Visit note: orchard-planting contractor

They plant new orchards on other people's farms and still measure out every tree and post by hand before anyone bores a hole. They want a driverless tracked robot that finds each position by satellite and bores the planting hole there. We would build about 20 a year.

**Holes.** Their own earth augers must fit: 100 mm across, 500 mm long, with a socket for a 25 mm shaft and an M8 cross bolt. Boring takes 150 N m and 1,000 N of push. Holes are at least 400 mm deep, plumb on slopes up to 12° in any direction, and within 30 mm of the plan. If the robot stops 100 mm off a mark, it must still bore on the mark without driving again. Some post rows follow fences, so it must also bore 500 mm outside the edge of either track. The tool mount carries 25 kg, because other tools will follow.

**Ground.** Freshly worked soil, with mud, dust and stones. Mean ground pressure stays under 30 kPa. It drives at 3.5 km/h or more between holes, and works eight hours without filling or charging. There is no mains supply in the field.

**Transport.** It travels daily in a box trailer. Ready to work it may be 2.7 m long, 1.8 m wide and 2.1 m high, and weigh 1,200 kg.

**People.** Farm hands walk near it, so it must watch its way. The emergency stop must meet EN ISO 13849-1 category 3, and work from the machine, at the tool and from a distance.

**Service.** Their own mechanic looks after it with hand tools. Electrics are 12 V, like their trucks.

**Our side.** The maker is a steel fabricator with a small machine shop. No hard tooling can be justified at this volume.

---

**What the soil and the trailer ask**

I size everything at 1,200 kg. Climbing 12° takes 1,200 × 9.81 × sin 12° = 2.4 kN, and soft soil adds about a tenth of the weight, 1.2 kN. Turning on the spot is harder. With 1,005 mm of track on the ground and a soil friction of 0.6, each track must pull about 2.4 kN sideways load plus 0.6 kN rolling drag. That is 340 N m at a sprocket of 115 mm pitch radius.

At the tool the cases are 1,000 N up the auger, 150 N m round it, and a stone that catches it sideways.

**Engine or battery**

A battery for eight hours at a mean 5 kW holds 40 kWh and weighs over 300 kg, a quarter of the limit, with nowhere to charge it. A three-cylinder diesel of 18.5 kW weighs 84 kg. Hydraulics suit it, because small motors then give high torque in mud. Both tracks at full torque and speed take 12 kW, about 16 kW from the engine with losses. The arm is still while the machine drives.

**Weight at both ends**

The arm works ahead of the tracks, so the engine hangs behind them as its counterweight. Fuel (36 litres) and oil (19 litres) lie low in a folded tub between the tracks. The tower between engine and arm carries valves, computers and aerials.

**Tracks that keep their tension**

Two 200 mm rubber tracks stand at 750 mm gauge. Four road rollers each, two of them on a rocking bogie, spread the load; the sprocket sits high, out of the dirt.

A 250 cm³ wheel motor turns each sprocket directly with 570 N m at 170 bar, against the 340 needed, or 480 turning on a 12° slope. At 100 rpm, ten teeth of 72 mm give 4.3 km/h.

Driving backwards, the peak 700 N m pulls the track with 6.1 kN, and the idler feels 1.68 times that, 10.3 kN. With less preload the idler would yield and the track could jump. The recoil spring is therefore drawn up on a tie screw to 11.2 kN: 415 N/mm over 27 mm. It gives way by 15 mm for a stone.

**Putting the auger on the mark**

Steering the whole carrier to 30 mm would mean shunting. A cross-slide wide enough for fence rows would be wider than the trailer. A folding arm changes height as it reaches. I choose a turntable that swings ±90° and a straight beam that slides 300 mm, so the auger stands 830 to 1,130 mm from the swing axis.

The beam is 63.5 mm box tube with 4.76 mm walls. At full reach the auger stands 513 mm ahead of the front guide. A peak push of 1,400 N bends the beam there with 35 MPa. Split acetal guides on eccentric bushes set the play to 0.1 mm.

- **Swing:** about 100 kg of arm, centred 1 m out, needs 200 N m on a 12° slope. The worm drive gives 500 N m and locks itself against the auger's torque.
- **Tip:** a cylinder tilts the boom 6° up and 15° down to follow the ground ahead. The push needs 580 N m at full reach; the cylinder is rated for 1,200.
- **Reach:** slope and guide friction need under 1 kN; the cylinder gives 3 kN.

Two satellite antennas stand 1,420 mm apart. If their relative error is 10 mm, the auger, up to 2,050 mm ahead, moves by 14 mm. A shorter bar would spend more of the tolerance.

**Keeping the bore plumb**

Levelling the whole machine would need four legs and time at each hole. I level only the carrier that holds the auger, on crossed pins with ±15° each way. Two self-locking 4,000 N electric actuators do it. Their shortest lever, at one end of roll, is 73 mm, which leaves 293 N m. The push acts 103 mm from the pitch pin and needs 103 N m.

A necked brass pin in each rod eye parts at an estimated 7.3 kN, or about 850 N at the ground, before the arm bends.

**Feeding through dirt**

A hydraulic feed would need a 600 mm cylinder and two more hoses over the gimbal. A ball screw needs only a cable: 0.8 N m × 2.5 through the belt, on a 10 mm lead at 85%, pushes with 1,070 N. Profile rail and screw stand behind a sheet wall with a rubber lip, out of the auger's throw. A 100 cm³ orbital motor turns the auger with 150 N m at 120 bar.

**What a shop without tooling can make**

Most pieces are laser-cut plate, folded or welded: S235 for tub and covers, S355 for track frames and arm. Bores that must line up are reamed or honed after welding, and the feed's seats are ground then, so weld distortion does not reach them. Pins, axles and hubs are turned. Sprockets are cut from 450 HB wear plate.

The hood's sides curve two ways, which a brake cannot do. They are thermoformed in ASA over a simple form for each side, and the single-curved crown is rolled steel. Belt cover and idler liners are printed in nylon.

Engine, pumps, motors, cylinders, slewing drive, rail, screw, tracks and most electronics are bought; the stop circuit's board is our own.

**Oil, current and stops**

Two 9 cm³ variable pumps drive the tracks and an 8 cm³ gear pump the arm. Six oil lines and the current pass through the middle of the slewing ring in a rotary union; a slack bundle would sweep the deck. The auger's hoses roll in one loop beside the beam and another behind the carrier.

Two dash buttons, a station at the auger and a radio stop open two channels, as do watchdogs for computer and controller. A safety relay drops two contactors in series; these cut valves, arm and engine, and the brakes close. Two radars look forward and a lidar back.

**Building and servicing**

The chassis is welded first. The track units bolt on with four M16 screws each and get their rubber tracks, then come tanks, slewing drive, deck, engine, tower, hood and arm. The carrier is built on the bench and hung on one pin. For service the crown hinges back 70°, the oil filters lie under a hump held by four screws, and the battery slides out sideways once the far hood side, its grille and a strap are off.

**Check against the brief**

- **Auger, torque, push:** fit met; 25 mm shaft, M8 cross bolt. Push met; 1,070 N, plus at least 110 N of slide weight, against 1,000. Torque met by calculation; 162 N m at 120 bar and a usual 85% efficiency, against 150; check it on the motor's curve.
- **Depth:** met on even ground; 600 mm of feed less 135 mm of air under their 500 mm auger leaves 465 mm, measured to the auger's point, which runs 25 mm ahead of its flight. A 12° slope takes up to 38 mm, which leaves 427 mm, and 402 mm at full width. With the motor shelf 25 mm higher on its slide it would be only 377 mm; the low shelf costs as much clearance under the auger. With the arm pointing down a 12° slope, a hollow deeper than 9 to 25 mm, all that tipping can add there, needs more feed.
- **Plumb to 12°:** met in range, 15°. Above 8° the controller holds the feed to its rated 1,000 N.
- **Within 30 mm:** not shown; the antennas alone may use 24 mm. Tilt error, play and auger wander must fit in the other 6 mm: to be worked out, then tested.
- **100 mm off the mark:** met; ±150 mm of reach, and swing for the rest.
- **500 mm outside a track:** met on the level, where the auger reaches 655 mm out. I work there at about 82° of swing, which leaves about 135 mm of correction each way. With the arm pointing up a 12° slope, the plumb auger enters the ground 154 mm closer in, 501 mm outside the track. The hole can be bored, but there is no room left to correct 100 mm outward or along the row as well: missed. The reach must grow by at least 100 mm, with a longer beam and cylinder; the exact stroke and its effect on tipping have to be worked out. Tipping on a side slope has to be worked out before release, then tested.
- **25 kg at the tool:** met; it adds 25 N m to levelling when plumb, and up to 86 N m when 12° off with the feed right down, out of 293 N m.
- **Ground pressure:** met; 24 kPa at the estimated 985 kg, and 29 at 1,200 kg, against 30.
- **Speed:** met, 4.3 km/h against 3.5, which leaves 19% for leakage.
- **Eight hours:** even at half power, 9 kW, about 22 of 36 litres; to be tested.
- **Size:** met; 2,443 × 1,610 × 1,832 mm, against 2,700 × 1,800 × 2,100.
- **Mass:** my budget was 815 kg dry, but the pieces add up to about 915, or 985 kg with fluids. It is inside the 1,200 kg limit; weigh the first machine.
- **Category 3 stop and obstacle watch:** to be tested. The stop works from dash, tool and radio; its fault analysis comes first. Radars and lidar don't open its channels; a risk assessment must settle whether they have to. The watch is missed at the sides: no sensor faces them, though the arm swings there. Each side needs a safety-rated radar that opens both stop channels before anyone comes within the arm's reach; its range, and how it ignores fence posts and the arm itself, have to be worked out.
- **12 V and hand tools:** met; all units run on 12 V, and spanners and hexagon keys fit.
- **Mud, dust and stones:** to be tested; the rollers are sealed and the feed is screened.
- **No hard tooling:** met; only simple forms for the hood.

One more point stays open: between 20° and 75° of swing the beam must stay 100 mm out, or the levelled carrier meets a track's corner. The controller sees to it, but the hand levers bypass that: an interlock must be added.

**Not yet in the model that follows**

- Side radars: hold up release of the whole machine.
- Longer reach: holds up boom, beam, cylinder, and the hoses and cable that roll beside the beam.
- Interlock for the hand levers: holds up the valve bank.

design.py (build123d, millimetres) builds the pieces and their assembly, and ends with product, the parts list, where each made piece names the folder of its shop programs. Its other words: bodies: what moves as one, the first standing still; joins: how the copies of a body hold; joints: a tree, each at 0 in the pose drawn; stops: copies that meet at the end of a range; loops: pins that close a linkage; couples: gears, screws, belts and cables; rolls: how it runs on the floor; springs: their two ends; cables: drawn only; order: each copy with the way it comes from, and how far; show: about six seconds of the product at work; along: threaded on before the wire is fixed; bends: pressed aside as the other moves; digs: goes into the ground; carries: the load of its use; yearly: how many are made in a year; spec: the ratings, loads, sizes and flows of such a product; drives: what moves each axis; tools: tool points with their payload; unit: two parts of one bought reducer or screw. Part 1 of 6:

FILE: design.py
"""Tracked orchard robot that sets out planting holes by satellite: diesel-hydraulic carrier, swinging boom, levelled auger."""

import functools
import math

from build123d import *


# x runs from the tool to the hood, y across the tracks, z up.
X, Y, Z = Vector(1, 0, 0), Vector(0, 1, 0), Vector(0, 0, 1)
SIDES = (-1, 1)  # near, far
T2, T3, T5, T6, T8, T10, T13, T19 = 1.9, 3.04, 4.76, 6.35, 7.94, 9.53, 12.7, 19.05  # stock sheet and plate
BOX_WALL = 4  # of the light box tubes
CUT_PLAY, WELD_PLAY = 0.6, 0.3  # of a laser-cut hole round a pilot, and round a boss that is welded in
GRIND, SHIM = 0.4, 1.52  # what is ground off a seat after welding; the usual shim between two weldments
BEND = {T2: 2.5, T3: 4, T5: 6, T6: 8, T8: 10}  # inside radius on the brake
PITCH = {3: 0.5, 4: 0.7, 5: 0.8, 6: 1, 8: 1.25, 10: 1.5, 12: 1.75, 14: 2, 16: 2, 20: 2.5}
CLEAR = {3: 3.2, 4: 4.5, 5: 5.5, 6: 6.6, 8: 9, 10: 11, 12: 13, 14: 15, 16: 17.5}
HEXAGON = {6: (10, 4, 5.2), 8: (13, 5.3, 6.8), 10: (16, 6.4, 8.4), 12: (18, 7.5, 10.8), 14: (21, 8.8, 12.8), 16: (24, 10, 14.8),
           20: (30, 12.5, 18)}  # flats, head, nut
CLINCH = {4: (5.4, 7.9, 2), 6: (8.7, 11, 4)}  # self-clinching nuts: hole, body, height
PIN, PIN_PLAY, PIN_HEAD, PIN_TAP = 25, 0.04, (34, 6), 28  # pivot pins, tapped M12
BUSH, BUSH_LONG, BUSH_FLANGE, BOSS = 32, 25, (39, 3.5), 50  # ISO 2795 flanged bushes and their bosses
PIN_WASHER, WIDE_WASHER = (13, 37, 3), (6.4, 18, 1.6)  # ISO 7093 washers
BUSH_SEAT = BUSH  # honed to H7 after welding; the bushes are sold r7, which presses them by 0.01 to 0.06
CABLE_HOLE, SOCKET = 20, (14, 12)  # keyed M12 sockets to IEC 61076-2; power studs, trunk plugs and antenna sockets are drawn alike

# Track units; points are (x, z)
GAUGE, TRACK_WIDE, LINKS = 750, 200, 42
CARCASS, TREAD, CORD = 22, 18, 10  # the steel cords lie CORD under the running face
HORN_HIGH, HORN_ROW = 18, (13, 28)  # guide lugs
ROLLER_R, ROLLER_WIDE, ROLLER_WAIST, ROLLER_GAP, ROLLER_BORE = 80, 108, 74, 64, 50
ROLLER_DISH, DISH_DEEP = (78, 140), 13  # diameters of the recess between hub and rim
ROAD_Z = ROLLER_R + CARCASS + TREAD
IDLER, FRONT_ROLLER, REAR_ROLLER = (-536, 250), (-415, ROAD_Z), (590, ROAD_Z)
BOGIE, BOGIE_ARM, BOGIE_ROCK = (50, 160), 160, 5.2
WHEELS = [IDLER, FRONT_ROLLER, (BOGIE[0] - BOGIE_ARM, ROAD_Z), (BOGIE[0] + BOGIE_ARM, ROAD_Z), REAR_ROLLER]
SPROCKET, TEETH, LINK = (490, 314), 10, 72
SPROCKET_R = TEETH * LINK / math.tau - CORD
TRACK_WHEELS = [(*SPROCKET, SPROCKET_R), (*IDLER, ROLLER_R), (*FRONT_ROLLER, ROLLER_R), (*REAR_ROLLER, ROLLER_R)]
FRAME_HALF = 60  # from the track's middle to the side plates
FRAME_OUT = FRAME_HALF + T8
BEARING, BEARING_AT, SEAL = (25, 62, 17), 29, (35, 62, 7)  # 6305-2RS C3, 23 kN static a pair, and DIN 3760 lip seal
BEARING_SEAT, JOURNAL, SLEEVE_BORE = BEARING[1] - 0.02, BEARING[0] - 0.01, BEARING[0] + 0.03  # ground: N6, g6, and a gap that adhesive seals
BEARING_FLOAT, AXLE_SHIM = 0.2, 0.5  # each side of an inner ring; the shims are chosen to suit the welded frame
AXLE_HALF, SLEEVE_AT = FRAME_HALF - AXLE_SHIM, BEARING_AT + BEARING[2] + BEARING_FLOAT
FITTED, FITTED_SHANK, FITTED_LONG = 13, 19.5, 40  # DIN 609 M12: the shank pins the axle to its plate
FRAME_FRONT = [(250, 380, 40), (-335, 307, 6), (-335, 256, 10), (-467, 165, 40), (-467, 68, 50), (-350, 68, 60), (-170, 170, 30),
               (-140, 183), (-113, 183), (0, 212, 40), (100, 212, 40), (213, 183), (245, 183, 10)]
OUTER_PLATE = FRAME_FRONT + [(270, 165), (270, 338), (340, 326, 4), (340, 365, 15)]
INNER_PLATE = FRAME_FRONT + [(272, 160, 10), (285, 95, 20), (668, 62, 55), (557, 418, 95)]
FRAME_WINDOW = [(90, 238, 8), (238, 220, 8), (238, 296, 8), (90, 286, 8)]
MOTOR_GUARD = [(279, 335, 4), (279, 88, 10), (470, 55, 50), (646, 62, 50), (646, 175, 30), (600, 275, 20)]
WEBS, RAM, RAM_X, FORK_HALF, RECOIL = (-330, -175, 250), 38.1, (-432, -114), 32, 15  # idler slide
RAM_TUBE, RAM_TUBE_X, NIPPLE_X = 63.5, (-400, -138), -352  # packed with grease between its liners
LINER_LONG, LINER_LIP, LINER_PLAY, LINER_PIN = 40, 3, 0.4, 20  # the slide would lock only at a friction of 1.0
LINER_ROOM = 0.6  # of the printed liner in the tube as rolled
LINER_SCREWS = [(end - s * LINER_PIN, 0) for s, end in zip(SIDES, RAM_TUBE_X)]
GUARD_BOLTS = [(315, 290), (315, 150)]
GUARD_PAD = [(WEBS[2] + T10, 212), (WEBS[2] + T10, 312), (335, 312, 8), (335, 130, 8), (298, 130, 8), (294, 174, 20)]
SEAT_D, SEAT_THICK, SEAT_PILOT, SEAT_SPIGOT, SEAT_NOSE = 88, 11, (51, 14), 36, 85
# Drawn up on its tie screw the spring holds 11.2 kN, over the 10.3 kN of the drive's peak pull; 17.5 kN at full recoil
SPRING_WIRE, SPRING_COILS, SPRING_FITTED, SPRING_FREE = 17.462, 6.5, 190, 217  # after presetting; 590 MPa static at full recoil (EN 13906-1)
SPRING_X = RAM_X[1] + SEAT_THICK
TIE_LONG, TIE_ROOM, TIE_TAP, PLUG = 200, (25.5, 52), 48, (44, 12)  # the tie screw's head travels in the rear seat, under a plug
TENSION_SOCKET, TENSION_LONG, TENSION_X = 6, 100, 140  # screw and lock nut lie in the frame's window
TENSION_HOLE = 38  # the screw's head goes in through the rear web
MOUNTS, MOUNT_PAD = [(x, z) for x in (-270, 335) for z in (212, 288)], (100, (185, 435))  # the pads stiffen the tub's wall
MOUNT_D, MOUNT_PILOT, MOUNT_WASHER = 43, (25, 7), (17, 50, 3)  # the ISO 7093 washer reaches over the pad's hole
MOTOR_PILOT, MOTOR_CIRCLE, MOTOR_SHAFT, KEY = 125, 160, 40, (10, 8, 45)  # wheel motor flange, DIN 6885 key
TAPER, KEY_SEAT = 0.1, 13.5  # ISO 775 cone 1:10; with its nut at 320 N m it grips with 1,050 N m, and the key only clocks it
KEYWAY = KEY_SEAT + KEY[1] + 0.3
HUB_CIRCLE, HUB_FLANGE, HUB_PILOT, HUB_BACK, HUB_FRONT, HUB_STUD = 140, 168, 105, -27, 30, 31
HUB_WASHER = (21, 50, 6)  # DIN 6340, hardened: it bridges the hub's bore

# Chassis
TUB_HALF, TUB_FLOOR, TUB_TOP = 260, 170, 492
TUB_IN = TUB_HALF - T5
NOSE = [(-522, 531), (-560, 490), (-592, 390), (-432, 189)]
RADAR_Y, RADAR_TURN, RADAR_OUT = 198, 23, 20  # they look past the carrier, turned from the nose's slope to 5 degrees below level
DECK_X, DECK_Z, DECK_FLAT, DECK_SKIRT = (-520, 535), 535, 200, (440, 499)
DECK_SCREWS = [(x, 470) for x in (-485, -160, 165, 490)]
HUMP, HUMP_HALF, HUMP_FOOT = [(215, DECK_Z), (215, 570, BEND[T2]), (420, 627, 80), (500, 605, 35), (500, DECK_Z)], 130, 30
HUMP_SIDE_Y, HUMP_NIPPLE = HUMP_HALF - 3, (426, 586)  # the slewing drive is greased from here
HUMP_SCREWS = [(x, s * 90) for x in (HUMP[0][0] - 18, HUMP[-1][0] + 18) for s in SIDES]
CROSS_TUBE, CROSS_TUBES = 50.8, [(-390, 265), (440, 435)]
BRIDGE_X, BRIDGE_Z = (-425, -46), 460
TANK_FOOT, NECK_D, NECK_BORE, NECK_TOP, PORT_D, PORT_HIGH = 18, 48, 38.1, 552, 34, 18
NECK_THREAD, G_HALF, ADAPTER = (2, 16), 20.955, 24  # M48 x 2 and its length, G1/2 ports
TANK_Z = (TUB_FLOOR + T5 + TANK_FOOT, 375)
FUEL_TANK = ((-315, 120), (-238, 238), TANK_Z)  # 36 litres
OIL_TANK = ((130, 395), (-170, 238), TANK_Z)  # 19 litres
FUEL_NECK, OIL_NECK = (80, 162), (330, 162)
FUEL_PORTS = [(-195, 218), (-212, 345)]  # (y, z) at the back: feed and return
OIL_PORTS, SUCTIONS = [(-80, 228), (-44, 290)], [(12, 228), (72, 228)]  # case drain and return; gear pump and charge pump
G_ONE, SUCTION_D, SUCTION_BORE, BARB = 33.249, 46, 22, 42  # G1 ports: 24 l/min flow at 1.05 m/s
BAFFLE_Y, BAFFLE_GAP = -22, 60  # oil that returns goes round its front end to reach the pumps
FUEL_DRAIN, OIL_DRAIN = (60, 0), (160, BAFFLE_Y)
FUEL_HATCH, OIL_HATCH, SENDER_AT = (30, 50), (315, BAFFLE_Y), (-26, 15)
HATCH, HATCH_BORE, GASKET, GASKET_SET = 140, 100, 3, 2.5  # clean-out covers; their gaskets free and squeezed
TANK_FEET = [(x, y) for t in (FUEL_TANK, OIL_TANK) for x in (t[0][0] + 35, t[0][1] - 35) for y in (t[1][0] + 45, t[1][1] - 45)]
FILTER_Y, FILTER_SCREWS = 62, 48

# Engine bay and hood
BAY_HALF, HOOD_DEEP, HOOD_WALL = 345, 65, 4
BAY_IN, HOOD_Y = BAY_HALF - T5, BAY_HALF + 0.5
HOOD_X, HOOD_TOP, HOOD_LOW, HOOD_R, CROWN_X = 1280, 972, 300, 150, 846
HOOD_RIM = [(890, HOOD_LOW), (HOOD_X, HOOD_LOW), (HOOD_X, HOOD_TOP, HOOD_R), (762, HOOD_TOP), (668, 600)]
HOOD_SHOULDER, HOOD_DRAFT, HOOD_CORNER, HOOD_EDGE = 35, 8, 32, 22
HOOD_WINDOW = [(932, 453, 25), (1098, 453, 40), (1094, 789, 40), (800, 783, 45), (802, 640, 50)]
HOOD_POSTS = [(812, 848), (1160, 848), (1188, 372), (775, 545)]
GRILLE = [(752, 545, 15), (900, 355, 15), (1205, 355, 15), (1205, 800, 15), (1172, 865, 15), (795, 865, 15)]
GRILLE_SLOT, GRILLE_PITCH, GRILLE_WEB = 11, 13.5, 4  # 0.066 m2 open a side
CROWN_SLOT, CROWN_SLOTS, CROWN_VENT = (125, 10), (4, 20), (30, 555)  # 0.1 m2 more lets the air out at the back
CORE, FAN_Z, FAN_R, FAN_GAP = (370, 36, 350), 170, 158, 10  # radiator core; the fan above the crankshaft, and its room in the shroud
SERVICE_WINDOW = [(955, 322, 15), (1150, 322, 20), (1160, 405, 20), (1240, 420, 20), (1240, 820, 20), (830, 820, 20), (712, 765, 4),
                  (712, 560, 2), (935, 560, 10)]  # lets the air, the travel pump and the battery out; its sill is level with the shelf
TRAY = [(515, 650), (885, 160), (1200, 160), (HOOD_X - T2, 208), (HOOD_X - T2, 345)]
TRAY_Z = TRAY[1][1] + T5
TRAY_WINDOW, TIE = (-125, 215), 25.4  # along the slanting wall; a tie at each end carries the overhang to the tub
HOSE_LANES, HOSE_LAYERS = (-234, -216, -198, -180, -160, -140), (13, 29)  # y of the hoses, and their distances from the slanting wall
COMB_AT, COMB_SCREWS, COMB_FOOT, COMB_HIGH = -228, (-255, -118), 11, 42
HOOD_BAR, HOOD_BAR_X, LATCH_AT = (25.4, 12.7), 870, (905, 150)
HINGE, HINGE_Y, HINGE_PIN, HINGE_EYE, LEAF_TOP, HOOD_OPEN = (1296, 285), 322, (12, 12), 12.2, 780, 70  # the leaves run past the slots as ribs
ENGINE, ENGINE_MOUNT = Vector(1040, 0, 400), 50  # crankshaft
ENGINE_FEET = [(s * 120, y) for s in SIDES for y in (-150, 90)]
FOOT_Z, FOOT_THICK, MANIFOLD_Z, MANIFOLD_X, CAN_BOLTS = TRAY_Z + ENGINE_MOUNT - ENGINE.Z, 10, 320, 115, (-195, 95)
BELL_Y, SAE_A, PTO = 190, (82.55, 106.4), Vector(-145, -200, 110)  # SAE A pump flange: pilot, bolts
TAIL_PIPE = (40, 770)  # (y, z)
BUFFER, FOAM = 30, 16  # the radiator hangs on four rubber buffers, and squeezes a foam seal round its window by a quarter
RADIATOR = Vector(ENGINE.X, BUFFER - BAY_IN, ENGINE.Z + FAN_Z)
RADIATOR_EARS = [(a * 214, b * 140) for a in SIDES for b in SIDES]
FUEL_FILTER, FUEL_FILTER_SCREWS = Vector(1000, BAY_IN, 845), (-25, 25)  # under the crown, above the service window
SHELF_Z, SHELF_RIM, SHELF_X, SHELF_STEP = 560, 25, (617, 918), (795, 85)  # the shelf is deeper under the battery
BATTERY, BATTERY_AT, LEDGE, POLES = (175, 242, 190), (803, 211), (6, 10.5), (62, 95)  # EN 50342 size L2 with B13 ledges
STRAP_X, STRAP_SCREWS = (800, 885), [(815, 543), (870, 543)]
FUSE_AT, CONTACTOR_AT, RELAY_AT, EARTH_AT = (705, -40), [(705, -150), (705, -220)], (705, -295), (660, 300)
BOND_AT = (1150, 235)  # the bolt for the engine's earth strap
LIDAR_Z, LIDAR_GUARD = 258, (136, 70, 50)  # wide, high and deep

# Tower; its own points are (depth, height) along the leaning wall
LEAN, TOWER_DEEP, TOWER_SHELF, ROOF_Z = 15, 230, 400, 1256
TOWER = Pos(TRAY[0][0], 0, TRAY[0][1]) * Rot(0, LEAN, 0)
TOWER_OUT = BAY_IN - SHIM
TOWER_IN = TOWER_OUT - T3
TOWER_NOTCH = [(120, 6, 10), (150, 215, 20), (TOWER_DEEP, 215, 10)]  # the battery passes
TOWER_SIDE = [(-1, 6), *TOWER_NOTCH, (TOWER_DEEP, 755, 15), (180, 792, 20), (103, 812, 10), (118, 668, 4), (10, 628), (-1, 628)]
TOWER_BOLTS = [(45, 45), (45, 290), (115, 290)]
DASH = [(TOWER_DEEP, 748), (112, 795)]
STOP_Y, LAMP_Y, RESET_Y, KEY_Y, PANEL_HOLE, PANEL_DEEP = (-170, 230), (20, 130), -75, -245, 22.3, 42  # IEC 60947-5-1 panel holes
PANEL_POINTS = [(y, 15) for y in (*STOP_Y, *LAMP_Y, RESET_Y, KEY_Y)]
GRAB_D, GRAB_WALL, GRAB_HALF, GRAB_HIGH, GRAB_R, GRAB_AT = 19.05, 2, 295, 78, 40, -20
DOOR, DOOR_SCREWS = (408, 738), [(s * 318, h) for h in (428, 718) for s in SIDES]
VISOR_X, VISOR_Z, VISOR_R, VISOR_HALF = 1090, (1190, 1272), 42, 295
LECTERN_X, LECTERN_Z, LECTERN_LONG, LECTERN_TILT = (680, 924), (1195, 1230), 160, 40  # the display looks up from the far side
SIDE_GLAND, SHELF_SCREWS = (140, 500), [(y, TOWER_SHELF + 20) for y in (-305, 65, 305)]
VALVE_Y, VALVE_H, VALVE_DEEP, SPOOLS, LEVER_TOP = (-270, 40), (345, 495), 125, (-230, -185, -140, -95), (-90, 650)
ELBOWS, INLET_Y = [(390, 28), (450, 52)], (-40, 10)  # height and stand-off of the work ports; pressure and return
VALVE_BOLTS = [(y, h) for y in (-250, 20) for h in (365, 475)]
ISOLATOR_AT, WALL_GLANDS, SHELF_GLAND, GLAND_HOLE = (285, 45), [(110, 450), (215, 450)], (150, 295), 32
CASES = {"Navigation computer": (150, 160, 62), "Satellite receiver": (130, 100, 45), "Valve controller": (150, 140, 45), "Fuse box": (120, 130, 55),
         "Contactor": (60, 55, 60), "Inertial unit": (60, 48, 62), "Inclinometer": (50, 44, 24), "Display": (200, 130, 35),
         "Radar": (72, 62, 26), "Lidar": (70, 64, 35), "Junction box": (90, 60, 26), "Safety relay": (110, 60, 50),
         "Board case": (160, 124, 45), "Stop station": (68, 68, 53)}  # long between the ears, wide, high
CASE_EAR, CASE_EAR_THICK = 10, 5
SOCKETS = {"Navigation computer": (4, 1), "Satellite receiver": (3, 2), "Valve controller": (5, 2), "Fuse box": (4, 4), "Contactor": (3, 1),
           "Safety relay": (3, 1), "Junction box": (4, 2), "Inclinometer": (1, 1), "Inertial unit": (1, 1)}  # columns and rows on top
RACK_D, RACK_Y = 115, {"Navigation computer": -240, "Satellite receiver": -85, "Valve controller": 60, "Board case": 205}
BOARD, BOARD_Z, BOARD_WALL, LID_GLAND = (130, 100, 1.6), 9, 3, (15, 18)  # the board lies on bosses in its sealed case
BOARD_HOLES = [(a * (BOARD[0] / 2 - 5), b * (BOARD[1] / 2 - 5)) for a in (-1, 0, 1) for b in SIDES]
TERMINALS = {name: (48 - 24 * column, y) for y, row in ((32, ("far stop", "far lamp", "supply", "near lamp", "relay")),
                                                        (-32, ("near stop", "reset", "radio", "computer", "controller")))
             for column, name in enumerate(row)}  # on the board, each under its gland
BAR_AT, BAR, BAR_HALF, ANTENNA_Y, UNC = (720, 1500), (50.8, 38.1), 770, 710, 15.875  # antennas on 5/8-11 UNC
BAR_LOW, BAR_TOP = BAR_AT[1] - BAR[1] / 2, BAR_AT[1] + BAR[1] / 2
BAR_INLET, BAR_OUTLETS, SLEEVE = 215, (-540, 80, 540), (16.5, 24)  # cable holes along y, and the sleeves for the antenna bolts
STAY, STAY_BOLTS = [(700, BAR_LOW), (828, 1335, 20), (822, 1258, 10), (862, 1255, 10), (876, 1345, 30), (742, BAR_LOW)], [(150, 745), (155, 690)]
AERIAL_X, AERIAL_STUD, BRACKET_Y = 640, 28, (-70, 150)
BRACKET = [(580, 1305), (715, 1305), (715, ROOF_Z), (790, ROOF_Z)]
BRACKET_SCREWS = [(765, -45), (765, 125)]

# Turntable and boom
SWING_X, TABLE_R, TABLE_Z, TABLE_CIRCLE = -200, 290, 600, 310
SLEW_HIGH, SLEW_FLANGE, WORM = TABLE_Z - T10 - BRIDGE_Z, 16, (200, 26)
SLEW_BOLTS = [(200 * math.cos(math.radians(a)), s * 200 * math.sin(math.radians(a))) for a in (50, 100, 150) for s in SIDES]
UNION_HEAD, UNION_FOOT = (70, 160, 168), (152, 56, -76)  # the rotary union's port blocks: along x and y, and their ends from the bridge
UNION_FLANGE, UNION_SCREWS = 10, [(0, -99), (0, 99)]
CHEEK_IN = 85
CHEEK = [(-560, TABLE_Z), (50, TABLE_Z), (50, 636, 8), (-378, 660, 60), (-748, 963, 42), (-811, 899, 42)]
TIP, TIP_BASE, TIP_EYE = (-750, 900), (-482, 658), (-795, 655)
EYE_WIDE, EYE_PIN, CLEVIS_GAP = 20, 16, 21
TIP_CYLINDER, REACH_CYLINDER = (32, 20, 245), (25, 16, 440)  # bore, rod, closed length
LOCK_X, TIP_LOCK, REACH_LOCK = (45, 95), (66, (-4, 22)), (31, (-9, 9))  # load-holding valves: along the barrel, how far out, and across
BOOM_HALF, BOOM_Z, BOOM_X, RAIL = 75, (695, 860), (-838, 0), 25.4
MID_POST, HOOPS = -430, (-168, -T6)
BEAM, BEAM_Z, BEAM_X, REACH = 63.5, 800, (-845, -15), 300
GUIDE, GUIDE_THICK, GUIDE_SCREWS = (92, 110), 15.88, [(a * 35, BEAM_Z + b * 44) for b in SIDES for a in SIDES]
GUIDE_PLAY, ECCENTRIC, ECCENTRIC_HEAD = 0.1, 12, 6  # eccentric bushes set each half of a guide to the beam, and take up its wear
HOSE_WAY = ((44, 80), (4, 35))  # beside the beam, from its middle
# Fixed hoses are ISO 11237 R17, laid at five diameters or more; those to the auger are ISO 3949 R18 mast hose, which may bend to R50
MAIN_HOSE, ARM_HOSE, RAM_HOSE, ARM_CABLE = 16, 15, 10, 11  # outside of DN 10, DN 8 and DN 5 hoses and of the arm's chain cable
HOSE_PITCH, CLIP_BAND, CLIP_REACH, CABLE_REACH, TIP_LOOP_R = ARM_HOSE, 1.1, 30, 21, 58
LOOP_HIGH = (65, BEAM_Z + 20)  # (y, z) of a reach loop's moving leg
TABLE_CLIP, BOOM_CLIP, HOSE_LIFT = (-400, -72), -682, ARM_HOSE / 2 + CLIP_BAND
REACH_BASE, REACH_EYE = (-795, 735), (-50, 735)
CLEVIS, CLEVIS_THROAT, CLEVIS_SCREWS, KEY_HOLE = (60, 41.275, 53.975), EYE_PIN + 2, 18, 18

# Levelling gimbal
HEAD_X = BEAM_X[0] - T10  # front of the beam's head plate
GIMBAL_BOSS, END_PLAY, TILT, TILT_MIDDLE, YOKE_EARS = 86, 0.5, (-927, 735), 42, 30
GIMBAL_SPAN = GIMBAL_BOSS + 2 * (BUSH_FLANGE[1] + END_PLAY)
ROLL_PIN, ROLL_BLEND, ROLL_PROUD, ROLL_TAIL = 40, 1.5, 4, 70  # 40 MPa at peak feed, 160 when a shear pin goes
ROLL_BUSH, ROLL_FLANGE, ROLL_BOSS, ROLL_WASHER = (44, 26), (53, 2), (60, 56), (17, 50, 3)  # ISO 3547 flanged bushes, ISO 7093 washer
ROLL_SPAN, ROLL_ROOT = ROLL_BOSS[1] + 2 * ROLL_FLANGE[1] + END_PLAY, BEAM - 2 * T5 - WELD_PLAY
ACTUATOR_SHUT, ACTUATOR_MID, ACTUATOR_PIN, ACTUATOR_EYE, LEVER = 220, 246, 12, 30, 90
SHEAR_NECK, CIRCLIP = (4.5, 1.5), (11.5, 1.1)  # two brass necks part at 7.3 kN, 850 N at the ground; DIN 471 groove
YOKE_X = HEAD_X - T10  # back of the yoke plate
ROLL_BASE = (-136, BEAM_Z + LEVER)  # (y, z)
ROLL_EYE = (ROLL_BASE[0] + ACTUATOR_MID, ROLL_BASE[1])
TILT_BASE = (TILT[0] + LEVER, 690)
TILT_EYE = (TILT_BASE[0], TILT_BASE[1] + ACTUATOR_MID)

# Carrier; its own x and y count from the auger's axis
AUGER_X, AUGER_D, AUGER_LEAD, AUGER_TIP, AUGER_TOP, FEED = -1030, 100, 90, 125, 635, 600
CARRIER = Pos(AUGER_X, 0, 0)
SPINE_BACK, SPINE_Y, SPINE_Z, GUARD_X, GUARD_Y, GUARD_Z = 64, 145, (148, 904), -61, -57, (178, 948)
SPINE_IN, SPINE_OUT = SPINE_BACK - T6, SPINE_Y + T6
GUARD_ROUNDS, GUARD_SLOT, GUARD_TRIANGLES = (603, 560, 514), 757, [(826, 1), (712, 1), (672, -1), (462, 1), (378, 1), (312, -1)]
GUARD_TABS, GUARD_TAB_X, GUARD_SCREW_Z, GUARD_SCREW_X = (215, 535), 47, (230, 480, 730), -48
SCREEN_Y, SCREEN_EDGE = 53, -30  # a wall hides rail and screw from the soil that the auger throws
LIP_TOP, LIP_LAP, LIP_GAP = 725, 20, 0.5  # the wall ends in a rubber lip, which strips clods from the slide's blade and yields to a stone
SCREEN_SCREWS = [(40, z) for z in (200, 420, 620, 890)]  # (y, z)
# Profile rail 35: peak torque and thrust together take a quarter of the carriage's static moments
RAIL_X, RAIL_Z, RAIL_HIGH, RAIL_SECTION, CARRIAGE, CARRIAGE_Z = 20, (163, 903), 55, (34, 29), (70, 106, 138), 832
BED_WIDE, BED_Y, RAIL_SINK = 38.1, SPINE_Y - T10 + GRIND, 12
RAIL_SCREWS = [(RAIL_X, z) for z in range(213, 900, 80)]
CARRIAGE_SCREWS = [(RAIL_X + a * 25, CARRIAGE_Z + b * 36) for a in SIDES for b in SIDES]
POST_X, POST_Z, MOTOR_SHELF_Z, MOTOR_SHELF = (-58, 55), (765, 901), 650, 45
POST_Y, CARRIAGE_SEAT = (BED_Y - RAIL_HIGH - T13 + GRIND, BED_Y - RAIL_HIGH), RAIL_X - CARRIAGE[0] / 2 - END_PLAY
SCREW_AT, SCREW_Z, LEAD, NUT_Z, NUT_CIRCLE, SUPPORT_CIRCLE = (-37, 108), (162, 895), 10, 825, 38, 44  # ball screw 16 x 10, FK12 support
NUT_D, NUT_BORE, SUPPORT_PILOT = 28, 28.5, (36, 17)
FOOT_PLATE_Z, FOOT_SCREW_X = SPINE_Z[0], (RAIL_X - 10, RAIL_X + 10)  # the foot stops the carriage before it leaves its rail
FOOT_SEAT = 16  # reamed H7 for a 16 r7 bush
SERVO_AT, SERVO_CIRCLE, SERVO_PILOT, PULLEYS, BELT_Z = (SCREW_AT[0], SCREW_AT[1] + 88), 70, 50, (40, 16), 936  # HTD 5M
BELT_TAKE_UP, SHAFT_FLAT = 3, 4.5  # the servo's slots; from a shaft's axis to the flat for its set screw
HEAD_TOP, COVER_SCREWS = SPINE_Z[1] + T10 - GRIND, [(8, 100), (8, 200)]
HOSE_X, HOSE_GATE = SPINE_BACK + HOSE_LIFT, (-17, 570)  # the feed loop stands in a trough behind the spine, and rolls through a gap in it
SPINE_HOSES, TROUGH_Z = [(-37, 555), (127, 665)], (580, 880)  # (y, z) of the hoses in their clips
SPINDLE_PORTS = [(-43, -45), (-43, -23)]
SPINDLE_CIRCLE, SPINDLE_PILOT, SPINDLE, CROSS_BOLT_Z = 82.55, 44.4, 25, 615  # four-bolt orbital motor flange
SWITCH_THREAD, SWITCH_FACE = (12, 1), -9  # its face lies just inside the carrier's head, which stops a slide that overruns
SWITCH_AT, SPINE_UNITS = (35, 75), {"Inclinometer": (20, 790), "Stop station": (12, 685), "Junction box": (12, 560)}  # (x, y); (x, z)


# Features that the pieces are built from

def outline(corners, plane=Plane.XY):
    """A sketch through corners (x, y) or (x, y, radius)."""
    with BuildSketch(plane) as face:
        with BuildLine():
            Polyline(*[c[:2] for c in corners], close=True)
        make_face()
        for x, y, radius in (c for c in corners if len(c) == 3):
            fillet(face.vertices().sort_by_distance((x, y, 0))[0], radius)
    return face.sketch


def panel(xs, ys, radius=0, plane=Plane.XY):
    """A rectangle between two x and two y."""
    corners = [(xs[0], ys[0]), (xs[1], ys[0]), (xs[1], ys[1]), (xs[0], ys[1])]
    return outline([(*c, radius) if radius else c for c in corners], plane)


def about(middle, size):
    return middle - size / 2, middle + size / 2


def folded(path, thick, plane):
    """The section of a bent sheet that lies to the left of path; a corner's third number is its inside radius."""
    points = [Vector(*p[:2]) for p in path]
    ways = [(b - a).normalized() for a, b in zip(points, points[1:])]
    right, left = [], []
    for given, point, a, b in zip(path, points, ways[:1] + ways, ways + ways[-1:]):
        other = point + Z.cross(a + b) * (thick / (1 + a.dot(b)))
        inside, turn = given[2] if len(given) == 3 else BEND[thick], a.cross(b).Z
        right.append((point.X, point.Y, inside + thick * (turn > 0))[:3 if abs(turn) > 1e-6 else 2])
        left.append((other.X, other.Y, inside + thick * (turn < 0))[:3 if abs(turn) > 1e-6 else 2])
    return outline(right + left[::-1], plane)


def wrap(circles, grow=0, plane=Plane.XY):
    """The sketch that a band encloses round circles (x, y, radius), listed anticlockwise."""
    runs = []
    for (x0, y0, r0), (x1, y1, r1) in zip(circles, circles[1:] + circles[:1]):
        angle = math.atan2(y1 - y0, x1 - x0) - math.acos((r0 - r1) / math.hypot(x1 - x0, y1 - y0))
        out = Vector(math.cos(angle), math.sin(angle))
        runs.append((Vector(x0, y0) + out * (r0 + grow), Vector(x1, y1) + out * (r1 + grow)))
    with BuildSketch(plane) as face:
        with BuildLine():
            for (a, b), (c, _) in zip(runs, runs[1:] + runs[:1]):
                Line(a, b)
                TangentArc(b, c, tangent=b - a)
        make_face()
    return face.sketch


def discs(points, d, plane=Plane.XY):
    with BuildSketch(plane) as face:
        with Locations(*points):
            Circle(d / 2)
    return face.sketch


def circle_of(d, count, start=0, middle=(0, 0)):
    turns = [math.radians(start) + k * math.tau / count for k in range(count)]
    return [(middle[0] + d / 2 * math.cos(a), middle[1] + d / 2 * math.sin(a)) for a in turns]


def cut(sketch, reach=2000):
    extrude(sketch, reach, both=True, mode=Mode.SUBTRACT)


def holes(points, d, plane=Plane.XY, reach=2000):
    cut(discs(points, d, plane), reach)


def slots(points, d, long):
    cut([wrap([(x, end, d / 2) for end in about(y, long)]).face() for x, y in points])


def block(xs, ys, zs, radius=0, mode=Mode.ADD):
    extrude(panel(xs, ys, radius, Plane.XY.offset(zs[0])), zs[1] - zs[0], mode=mode)


def rod(start, way, long, d, mode=Mode.ADD):
    extrude(discs([(0, 0)], d, Plane(Vector(start), z_dir=way)), long, mode=mode)


def turned(profile):
    """Revolves corners (radius, z) about z."""
    revolve(outline(profile, Plane.XZ), Axis.Z)


def lead_in(piece, size=0.5):
    """Chamfers the round edges at both ends of a turned piece."""
    levels = piece.edges().filter_by(GeomType.CIRCLE).group_by(Axis.Z)
    chamfer(levels[0] + levels[-1], size)


def box_tube(wide, high, wall, long, plane):
    extrude(panel(about(0, wide), about(0, high), 1.5 * wall, plane), long)
    cut(panel(about(0, wide - 2 * wall), about(0, high - 2 * wall), wall / 2, plane))


def threads(points, way, d, deep, pitch=None, male=False):
    return [{"male": male, "d": d, "pitch": pitch or PITCH[d], "from": Vector(p), "to": Vector(p) + way * deep} for p in points]


def tap(listed):
    for thread in listed:
        way = thread["to"] - thread["from"]
        rod(thread["from"], way, way.length, thread["d"], Mode.SUBTRACT)


def xz(point, y=0):
    return Vector(point[0], y, point[1])


def facet(a, b):
    """The plane in the middle of the run from a to b of a side view: x across the machine, z to the right of the run."""
    return Plane((xz(a) + xz(b)) / 2, x_dir=Y, z_dir=Y.cross(xz(b) - xz(a)))


SLANT = facet(*TRAY[:2])


def slant_x(z):
    """Where the tray's slanting wall passes the height z."""
    (x0, z0), (x1, z1) = TRAY[:2]
    return x0 + (x1 - x0) * (z - z0) / (z1 - z0)


def tower_h(depth, z):
    """The height along the tower at which a depth reaches the level z."""
    return (z - TRAY[0][1] + depth * math.sin(math.radians(LEAN))) / math.cos(math.radians(LEAN))


def on_tower(depth, y, height):
    return (TOWER * Pos(depth, y, height)).position


def ears(case, middle=(0, 0)):
    return [(middle[0] + s * (CASES[case][0] / 2 + CASE_EAR), middle[1]) for s in SIDES]


# Standard parts

def hexagon(d, low, high):
    with BuildSketch(Plane.XY.offset(low)) as face:
        RegularPolygon(HEXAGON[round(d)][0] / 2, 6, major_radius=False)
    extrude(face.sketch, high)


def key_socket(flats, top, deep):
    with BuildSketch(Plane.XY.offset(top)) as face:
        RegularPolygon(flats / 2, 6, major_radius=False)
    cut(face.sketch, deep)


@functools.cache
def make_bolt(d, long):
    with BuildPart() as bolt:
        hexagon(d, 0, HEXAGON[round(d)][1])
        rod((0, 0, 0), -Z, long, d)
    return bolt.part


@functools.cache
def make_nut(d, thin=False):
    with BuildPart() as nut:
        hexagon(d, 0, d / 2 if thin else HEXAGON[d][2])
        holes([(0, 0)], d)
    return nut.part


@functools.cache
def make_lock_nut(d):
    flats, _, high = HEXAGON[d]
    with BuildPart() as nut:
        add(make_nut(d))
        turned([(d / 2, high), (0.47 * flats, high), (0.4 * flats, high + 0.3 * d), (d / 2, high + 0.3 * d)])
    return nut.part


@functools.cache
def make_clinch_nut(d):
    shank, body, high = CLINCH[d]
    with BuildPart() as nut:
        turned([(d / 2, -0.9), (shank / 2, -0.9), (shank / 2, 0), (body / 2, 0), (body / 2, high), (d / 2, high)])
    return nut.part


@functools.cache
def make_cap_screw(d, long):
    head, key = {3: (5.5, 2.5), 4: (7, 3), 5: (8.5, 4), 6: (10, 5), 8: (13, 6), 10: (16, 8), 12: (18, 10), 16: (24, 14)}[d]
    with BuildPart() as screw:
        turned([(0, -long), (d / 2, -long), (d / 2, 0), (head / 2, 0), (head / 2, d), (0, d)])
        key_socket(key, d, 0.55 * d)
    return screw.part


@functools.cache
def make_button_screw(long):
    with BuildPart() as screw:  # M6
        turned([(0, -long), (3, -long), (3, 0), (5.25, 0), (5.25, 0.5), (4.6, 1.5), (2.4, 3.3), (0, 3.3)])
        key_socket(4, 3.3, 2)
    return screw.part


def make_set_screw():
    with BuildPart() as screw:
        rod((0, 0, 0), -Z, 6, 4)
        key_socket(2, 0, 2)
    return screw.part


@functools.cache
def make_fitted_bolt():
    with BuildPart() as bolt:
        add(make_bolt(12, FITTED_LONG))
        rod((0, 0, 0), -Z, FITTED_SHANK, FITTED - 0.02)
    return bolt.part


def make_grease_nipple():
    with BuildPart() as nipple:
        turned([(0, -5.5), (3, -5.5), (3, 3), (2.45, 4.4), (2.45, 5.8), (3.25, 6.8), (3.25, 7.9), (1.6, 10.5), (0, 10.5)])
        with BuildSketch():
            RegularPolygon(3.5, 6, major_radius=False)
        extrude(amount=3)
    return nipple.part


def make_circlip():
    with BuildPart() as clip:
        extrude(discs([(0, 0.4)], 14.4), 1)
        block(about(0, 10), (-8.5, -3), (0, 1), 1)
        holes([(0, 0)], CIRCLIP[0])
        cut(panel(about(0, 3.3), (-10, 0)))
        holes([(s * 3.3, -6.8) for s in SIDES], 1.7)
    return clip.part


@functools.cache
def make_shoulder_screw(d, long):
    head, high, thread, tail, key = {12: (18, 9, 10, 16, 6), 16: (24, 11, 12, 18, 8)}[d]
    with BuildPart() as screw:
        rod((0, 0, 0), Z, high, head)
        rod((0, 0, 0), -Z, long, d - PIN_PLAY)
        rod((0, 0, -long), -Z, tail, thread)
        key_socket(key, high, high / 2)
    return screw.part


@functools.cache
def make_ring(bore, outside, wide):
    """A washer, seal, standoff, plain bush or one ring of a ball bearing."""
    with BuildPart() as ring:
        turned([(bore / 2, 0), (outside / 2, 0), (outside / 2, wide), (bore / 2, wide)])
    return ring.part


@functools.cache
def make_pivot_bush():
    flange, thick = BUSH_FLANGE
    with BuildPart() as bush:
        turned([(PIN / 2, thick - BUSH_LONG), (BUSH / 2, thick - BUSH_LONG), (BUSH / 2, 0), (flange / 2, 0), (flange / 2, thick), (PIN / 2, thick)])
        lead_in(bush)
    return bush.part


def make_grommet(hole, wall=T3):
    r = hole / 2
    with BuildPart() as grommet:
        turned([(r - 3, 2), (r + 2, 2), (r + 2, 0), (r, 0), (r, -wall), (r + 1, -wall), (r - 1, -wall - 2), (r - 3, -wall - 2)])
    return grommet.part


# Pivots: one section of boss and pin serves bogie, boom tip and tilt; the roll joint has its own

def pivot_boss(long):
    with BuildPart() as boss:
        Cylinder(BOSS / 2, long)
        Hole(BUSH_SEAT / 2)
        lead_in(boss, 1)
    return boss.part


def pivot_pin(long, head=PIN_HEAD):
    with BuildPart() as pin:
        rod((0, 0, 0), Z, long, PIN - PIN_PLAY)
        rod((0, 0, 0), -Z, head[1], head[0])
        lead_in(pin, 1)
        holes([(0, 0)], 12, Plane.XY.offset(long), PIN_TAP)
    return pin.part


def make_bogie_boss():
    return pivot_boss(2 * (FRAME_HALF - BUSH_FLANGE[1] - END_PLAY))


def make_tip_boss():
    return pivot_boss(2 * (CHEEK_IN - BUSH_FLANGE[1] - END_PLAY))


def make_gimbal_boss():
    return pivot_boss(GIMBAL_BOSS)


def make_bogie_pin():
    return pivot_pin(2 * FRAME_OUT)


def make_tip_pin():
    return pivot_pin(2 * (CHEEK_IN + T10))


def make_tilt_pin():
    return pivot_pin(GIMBAL_SPAN + 2 * T10)


def make_roll_boss():
    with BuildPart() as boss:
        Cylinder(ROLL_BOSS[0] / 2, ROLL_BOSS[1])
        Hole(ROLL_BUSH[0] / 2)
        lead_in(boss, 1)
    return boss.part


def make_roll_bush():
    (d, long), (flange, thick) = ROLL_BUSH, ROLL_FLANGE
    with BuildPart() as bush:
        turned([(ROLL_PIN / 2, thick - long), (d / 2, thick - long), (d / 2, 0), (flange / 2, 0), (flange / 2, thick), (ROLL_PIN / 2, thick, 2)])
    return bush.part


def make_roll_pin():
    journal, root = (ROLL_PIN - PIN_PLAY) / 2, ROLL_ROOT / 2
    with BuildPart() as pin:  # its tail is welded into the head plate and the beam
        turned([(0, -ROLL_TAIL), (root, -ROLL_TAIL), (root, 0), (journal, 0, ROLL_BLEND), (journal, ROLL_SPAN), (0, ROLL_SPAN)])
        lead_in(pin, 1)
        holes([(0, 0)], 16, Plane.XY.offset(ROLL_SPAN), 35)
    return pin.part


def tapped_post(d, long, thread, deep=None):
    """A round post, tapped right through or so deep at each end."""
    with BuildPart() as post:
        rod((0, 0, 0), Z, long, d)
        lead_in(post)
        for end in (0, long):
            holes([(0, 0)], thread, Plane.XY.offset(end), deep or long / 2)
    return post.part


# Track units

def make_track():
    cords = wrap(TRACK_WHEELS, CORD, Plane.XZ).wire()
    first = cords.param_at_point(xz(SPROCKET) + Z * (SPROCKET_R + CORD))

    def link(k, y):  # x along the cords, y outward
        at, along = cords.position_at((first + k / LINKS) % 1), cords.tangent_at((first + k / LINKS) % 1)
        return Plane(at + Y * y, x_dir=along * cords.tangent_at(first).X, z_dir=-Y)

    face, top = CARCASS - CORD, CARCASS + TREAD - CORD
    groove = [(-18, face), (18, face), (27, top + 2), (-27, top + 2)]
    horn = [(-17, -CORD + 3), (-8, -CORD - HORN_HIGH), (8, -CORD - HORN_HIGH), (17, -CORD + 3)]
    with BuildPart() as track:
        extrude(wrap(TRACK_WHEELS, CARCASS + TREAD, Plane.XZ), TRACK_WIDE / 2, both=True)
        cut(wrap(TRACK_WHEELS, 0, Plane.XZ))
        for s in SIDES:  # staggered tread bars, and a row of guide lugs
            cut([outline(groove, link(k + s / 4, s * (TRACK_WIDE / 4 + 10))).face() for k in range(LINKS)], TRACK_WIDE / 4)
            extrude([outline(horn, link(k + 0.5, s * sum(HORN_ROW) / 2)).face() for k in range(LINKS)], (HORN_ROW[1] - HORN_ROW[0]) / 2, both=True)
        cut([panel((-21, 21), (-CORD - 4, top + 2), 0, link(k, 0)).face() for k in range(LINKS)], HORN_ROW[0] - 1)  # windows for the teeth
    return track.part


def make_outer_plate():
    with BuildPart() as plate:
        extrude(outline(OUTER_PLATE, Plane.XZ), T8 / 2, both=True)
        cut(outline(FRAME_WINDOW, Plane.XZ))  # reaches the tension screw
        holes([FRONT_ROLLER], FITTED, Plane.XZ)
    return plate.part


def make_inner_plate():
    with BuildPart() as plate:
        extrude(outline(INNER_PLATE, Plane.XZ), T8 / 2, both=True)
        holes([SPROCKET], MOTOR_PILOT + CUT_PLAY, Plane.XZ)
        holes(MOUNTS, MOUNT_PILOT[0] + WELD_PLAY, Plane.XZ)
        holes([FRONT_ROLLER, REAR_ROLLER], FITTED, Plane.XZ)
        holes(circle_of(MOTOR_CIRCLE, 4, 45, SPROCKET), CLEAR[12], Plane.XZ)
        holes([(420, 155)], 80, Plane.XZ)  # lets mud out
    return plate.part


def make_motor_guard():
    with BuildPart() as guard:
        extrude(outline(MOTOR_GUARD, Plane.XZ), T8 / 2, both=True)
        holes([REAR_ROLLER], FITTED, Plane.XZ)
        holes(GUARD_BOLTS, CLEAR[12], Plane.XZ)
    return guard.part


def make_guard_pad():
    with BuildPart() as pad:
        extrude(outline(GUARD_PAD, Plane.XZ), T13 / 2, both=True)
        holes(GUARD_BOLTS, 12, Plane.XZ)
    return pad.part


def make_mount_pad():
    with BuildPart() as pad:
        extrude(panel(about(0, MOUNT_PAD[0]), MOUNT_PAD[1], 15, Plane.XZ), T8 / 2, both=True)
        holes([(0, z) for _, z in MOUNTS[:2]], MOUNT_PILOT[0] + CUT_PLAY, Plane.XZ)  # pinned to the tub's holes for welding
    return pad.part


def make_track_mount():
    (pilot, deep), long = MOUNT_PILOT, GAUGE / 2 - FRAME_OUT - TUB_HALF - T8
    with BuildPart() as mount:
        rod((0, 0, 0), Z, long, MOUNT_D)
        rod((0, 0, -deep), Z, long + 2 * deep, pilot)  # one end is welded into the track frame, the other enters the pad
        lead_in(mount, 1)
        holes([(0, 0)], 16)
    return mount.part


def web_plate():
    extrude(panel((-FRAME_HALF, FRAME_HALF), (-44, 44), 0, Plane.YZ), T10)


def make_frame_web():
    with BuildPart() as web:
        web_plate()
        cut(panel(about(0, RAM_TUBE + WELD_PLAY), about(0, RAM_TUBE + WELD_PLAY), 6, Plane.YZ))
    return web.part


def make_rear_web():
    with BuildPart() as web:
        web_plate()
        holes([(0, 0)], TENSION_HOLE, Plane.YZ)
    return web.part


def make_ram_tube():
    front, back = RAM_TUBE_X
    with BuildPart() as tube:
        box_tube(RAM_TUBE, RAM_TUBE, T5, back - front, Plane.YZ.offset(front))
        holes(LINER_SCREWS, 6)
        holes([(NIPPLE_X, 0)], 6, Plane.XZ.offset(RAM_TUBE / 2), 8)
    return tube.part


def make_ram_liner():
    body, bore = about(0, RAM_TUBE - 2 * T5 - LINER_ROOM), about(0, RAM + LINER_PLAY)
    with BuildPart() as liner:
        block(body, body, (-LINER_LONG, 0), 4)
        block(about(0, RAM_TUBE), about(0, RAM_TUBE), (0, LINER_LIP), 7)  # its square edge scrapes the ram
        cut(panel(bore, bore, 2))
        chamfer(liner.edges().group_by(Axis.Z)[0], 1)
        for side in body:
            holes([(0, -LINER_PIN)], 6.2, Plane.XZ.offset(side), 6)
    return liner.part


def make_bogie_hanger():
    low = BOGIE[1] + BOSS / 2 - IDLER[1]
    with BuildPart() as hanger:
        extrude(outline([(-45, low), (45, low), (FRAME_HALF - 8, -38), (FRAME_HALF, -38), (FRAME_HALF, 35),
                         (-FRAME_HALF, 35), (-FRAME_HALF, -38), (8 - FRAME_HALF, -38)], Plane.YZ), T19 / 2, both=True)
        cut(wrap([(0, z, SEAT_D / 2 + 1.5) for z in (0, SEAT_D)], 0, Plane.YZ))  # the spring is lowered into it
    return hanger.part


def make_screw_plate():
    half = [(FRAME_HALF, -44), (FRAME_HALF, -20), (36, -20, 6), (36, 42, 6), (FRAME_HALF, 42), (FRAME_HALF, 64)]
    with BuildPart() as plate:
        extrude(outline(half + [(-y, *rest) for y, *rest in half[::-1]], Plane.YZ), T19)
        holes([(0, 0)], 20, Plane.YZ)  # thread of the tension screw
    return plate.part


def make_rocker():
    ends = [(s * BOGIE_ARM, ROAD_Z - BOGIE[1]) for s in SIDES]
    with BuildPart() as rocker:
        extrude(wrap([(*ends[0], 48), (*ends[1], 48), (0, 0, 38)], 0, Plane.XZ), T8 / 2, both=True)
        holes(ends, FITTED, Plane.XZ)
        holes([(0, 0)], PIN, Plane.XZ)
    return rocker.part


def make_fork_side():
    back = RAM_X[0] - IDLER[0]
    with BuildPart() as side:
        extrude(outline([(-35, -FORK_HALF, 28), (back, -FORK_HALF), (back, FORK_HALF), (-35, FORK_HALF, 28)], Plane.XZ), T8 / 2, both=True)
        holes([(0, 0)], FITTED, Plane.XZ)
    return side.part


def make_fork_back():
    with BuildPart() as back:
        extrude(panel((-FRAME_HALF, FRAME_HALF), (-FORK_HALF, FORK_HALF), 0, Plane.YZ), -T19)
    return back.part


def make_idler_ram():
    long = RAM_X[1] - RAM_X[0]
    with BuildPart() as ram:
        extrude(panel(about(0, RAM), about(0, RAM), 2, Plane.YZ), long)
        holes([(0, 0)], 16, Plane.YZ.offset(long), TIE_TAP)
    return ram.part


def spring_seat(spigot):
    for d, long in ((SEAT_D, 0), SEAT_PILOT, (SEAT_SPIGOT, spigot)):
        rod((0, 0, 0), Z, SEAT_THICK + long, d)


def make_ram_seat():
    with BuildPart() as seat:
        spring_seat(SEAT_NOSE)
        lead_in(seat, 1)
        holes([(0, 0)], CLEAR[16])
    return seat.part


def make_screw_seat():
    with BuildPart() as seat:
        spring_seat(SPRING_FITTED - SEAT_NOSE - RECOIL)  # the spigots meet before the spring goes solid
        holes([(0, 0)], TIE_ROOM[0], reach=TIE_ROOM[1])
        lead_in(seat, 1)
        holes([(0, 0)], CLEAR[16])
    return seat.part


def make_seat_plug():
    d, thick = PLUG
    with BuildPart() as plug:
        rod((0, 0, 0), Z, thick, d)
        rod((0, 0, 0), Z, thick + 12, TIE_ROOM[0] - 0.1)
        lead_in(plug, 1)
        holes([(0, 0)], 20.5, reach=TENSION_SOCKET)
    return plug.part


def make_recoil_spring():
    return make_ring(SEAT_D - 2 * SPRING_WIRE, SEAT_D, SPRING_FITTED)


def make_roller():
    with BuildPart() as roller:
        Cylinder(ROLLER_WAIST / 2, ROLLER_GAP)  # the guide lugs pass between the treads
        for s in SIDES:
            rod((0, 0, s * ROLLER_GAP / 2), Z * s, (ROLLER_WIDE - ROLLER_GAP) / 2, 2 * ROLLER_R)
            rod((0, 0, s * BEARING_AT), Z * s, ROLLER_WIDE, BEARING_SEAT, Mode.SUBTRACT)
        Hole(ROLLER_BORE / 2)
        lead_in(roller, 1)
        for end in about(0, ROLLER_WIDE):
            with BuildSketch(Plane.XY.offset(end)):
                Circle(ROLLER_DISH[1] / 2)
                Circle(ROLLER_DISH[0] / 2, mode=Mode.SUBTRACT)
            extrude(amount=DISH_DEEP, both=True, mode=Mode.SUBTRACT)
    return roller.part


def make_axle():
    with BuildPart() as axle:
        Cylinder(JOURNAL / 2, 2 * AXLE_HALF)
        Cylinder(15.5, 2 * (BEARING_AT - BEARING_FLOAT))
        lead_in(axle, 1)
        for s in SIDES:
            holes([(0, 0)], FITTED, Plane.XY.offset(s * AXLE_HALF), FITTED_SHANK - 6.5)
            holes([(0, 0)], 12, Plane.XY.offset(s * AXLE_HALF), FITTED_LONG - 2)
    return axle.part


def make_seal_sleeve():
    with BuildPart() as sleeve:
        rod((0, 0, 0), Z, AXLE_HALF - SLEEVE_AT, SEAL[0])
        holes([(0, 0)], SLEEVE_BORE)
        lead_in(sleeve)
    return sleeve.part


def make_sprocket():
    root, tip = SPROCKET_R - 0.1, SPROCKET_R + 19
    with BuildPart() as sprocket:
        with BuildSketch():
            Circle(root)
            tooth = outline([(root - 5, -17), (tip, -7, 4), (tip, 7, 4), (root - 5, 17)])
            with PolarLocations(0, TEETH, 90):
                add(tooth)
        extrude(amount=T19 / 2, both=True)
        holes([(0, 0)], HUB_PILOT + CUT_PLAY)
        holes(circle_of(HUB_CIRCLE, 5), CLEAR[14])
    return sprocket.part


def cone_at(z):
    """The corner (radius, z) of the motor shaft's cone, from the track's middle."""
    return (MOTOR_SHAFT - TAPER * (z - HUB_BACK)) / 2, z


def make_sprocket_hub():
    with BuildPart() as hub:
        turned([cone_at(HUB_BACK), (HUB_FLANGE / 2, HUB_BACK), (HUB_FLANGE / 2, -T19 / 2), (HUB_PILOT / 2, -T19 / 2),
                (HUB_PILOT / 2, HUB_FRONT), cone_at(HUB_FRONT)])
        lead_in(hub, 1)
        holes(circle_of(HUB_CIRCLE, 5), 14)
        cut(panel((0, KEYWAY), about(0, KEY[0])))
    return hub.part


TRAVEL_TAPS = threads([(*p, 0) for p in circle_of(MOTOR_CIRCLE, 4, 45)], -Z, 12, 20)


def make_travel_motor():
    with BuildPart() as motor:
        block((-70, 70), (-70, 70), (-20, 0), 14)
        turned([(0, 37), (48, 37), (52, 12), (MOTOR_PILOT / 2, 10), (MOTOR_PILOT / 2, -105), (0, -105)])  # bearing housing and brake
        block((-52, 52), (-52, 52), (-200, -105), 22)  # gerotor
        block((40, 62), (-36, 36), (-195, -135), 4)  # ports
        tap(TRAVEL_TAPS)
        rod((0, 0, -60), Z, 100, 40.1, Mode.SUBTRACT)
    return motor.part


def key_seat(plane):
    return wrap([(s * (KEY[2] - KEY[0]) / 2, 0, KEY[0] / 2) for s in SIDES], 0, plane)

KEY_FLOOR = Plane((KEY_SEAT, 0, FRAME_OUT + 1), x_dir=Z, z_dir=X)


def make_travel_shaft():
    with BuildPart() as shaft:
        rod((0, 0, -60), Z, 60 + FRAME_OUT + HUB_BACK, MOTOR_SHAFT)
        turned([(r, FRAME_OUT + z) for r, z in ((0, HUB_BACK), cone_at(HUB_BACK), cone_at(HUB_FRONT - 3), (0, HUB_FRONT - 3))])
        rod((0, 0, 0), Z, FRAME_OUT + HUB_FRONT + HUB_STUD, 20)
        extrude(key_seat(KEY_FLOOR), KEY[1], mode=Mode.SUBTRACT)
    return shaft.part


def make_hub_key():
    with BuildPart() as key:
        extrude(key_seat(Plane.XY), KEY[1])
    return key.part


# Chassis

def make_tub():
    knee = TUB_FLOOR + 18
    side = [(-440, 0), (slant_x(knee), 0), (slant_x(knee), knee), (slant_x(TUB_TOP), TUB_TOP), (-565, TUB_TOP), (-598, 390, 10), (-440, knee)]
    with BuildPart() as tub:
        extrude(folded([(-TUB_HALF, TUB_TOP), (-TUB_HALF, TUB_FLOOR), (TUB_HALF, TUB_FLOOR), (TUB_HALF, TUB_TOP)], T5, Plane.YZ), 900, both=True)
        extrude(outline(side, Plane.XZ), 300, both=True, mode=Mode.INTERSECT)
        holes([SPROCKET], 155, Plane.XZ)
        holes(DECK_SCREWS, 6, Plane.XZ)
        holes(MOUNTS, CLEAR[16], Plane.XZ)
        holes(TANK_FEET, CLEAR[8])
        holes([FUEL_DRAIN, OIL_DRAIN], PORT_D + 10)
        holes([(x, s * 200) for x in (-390, 820) for s in SIDES], 11)  # drains
    return tub.part


def make_nose():
    with BuildPart() as nose:
        extrude(folded(NOSE, T5, Plane.XZ), TUB_IN, both=True)
        for s in SIDES:
            cut(outline([(s * TUB_IN, 18), (s * TUB_IN, -40), (s * (DECK_FLAT - 15), -40)], facet(*NOSE[:2])), 8)  # follows the deck's shoulders
            holes([(s * RADAR_Y, -10)], GLAND_HOLE, facet(*NOSE[1:3]), 8)  # the radars' plugs pass
    return nose.part


RADAR_SEAT = Plane(Pos(0, 0, RADAR_OUT) * Rot(-RADAR_TURN, 0, 0))


def make_radar_wedge():
    with BuildPart() as wedge:
        extrude(panel((-15, 15), (0, 2 * RADAR_OUT), 0, Plane.YZ), T10 / 2, both=True)
        split(bisect_by=RADAR_SEAT, keep=Keep.BOTTOM)
        holes([(0, 0)], 4, RADAR_SEAT, 10)
    return wedge.part


def make_cross_tube():
    with BuildPart() as tube:
        box_tube(CROSS_TUBE, CROSS_TUBE, T5, 2 * TUB_IN, Plane.XZ.offset(-TUB_IN))
        holes([(0, a * FILTER_Y + b * FILTER_SCREWS) for a in SIDES for b in SIDES], 6, Plane.XY.offset(CROSS_TUBE / 2), 8)  # filter screws, vents
    return tube.part


def make_bridge():
    with BuildPart() as bridge:
        block([x - SWING_X for x in BRIDGE_X], (-TUB_IN, TUB_IN), (-T13, 0))
        holes([(0, 0)], 170)
        holes(UNION_SCREWS, 10)
        holes(SLEW_BOLTS, 12)
    return bridge.part


def make_deck():
    half = [(TUB_HALF + T3, DECK_SKIRT[0]), (TUB_HALF + T3, DECK_SKIRT[1]), (DECK_FLAT, DECK_Z)]
    with BuildPart() as deck:
        extrude(folded(half + [(-y, z) for y, z in half[::-1]], T3, Plane.YZ.offset(DECK_X[0])), DECK_X[1] - DECK_X[0])
        holes([(SWING_X, 0)], 338)
        holes([FUEL_NECK, OIL_NECK], NECK_D + 6)
        cut(panel((260, 488), (-115, 115), 15))  # filter hatch
        holes(HUMP_SCREWS, CLINCH[6][0])
        holes(DECK_SCREWS, CLEAR[6], Plane.XZ)
    return deck.part
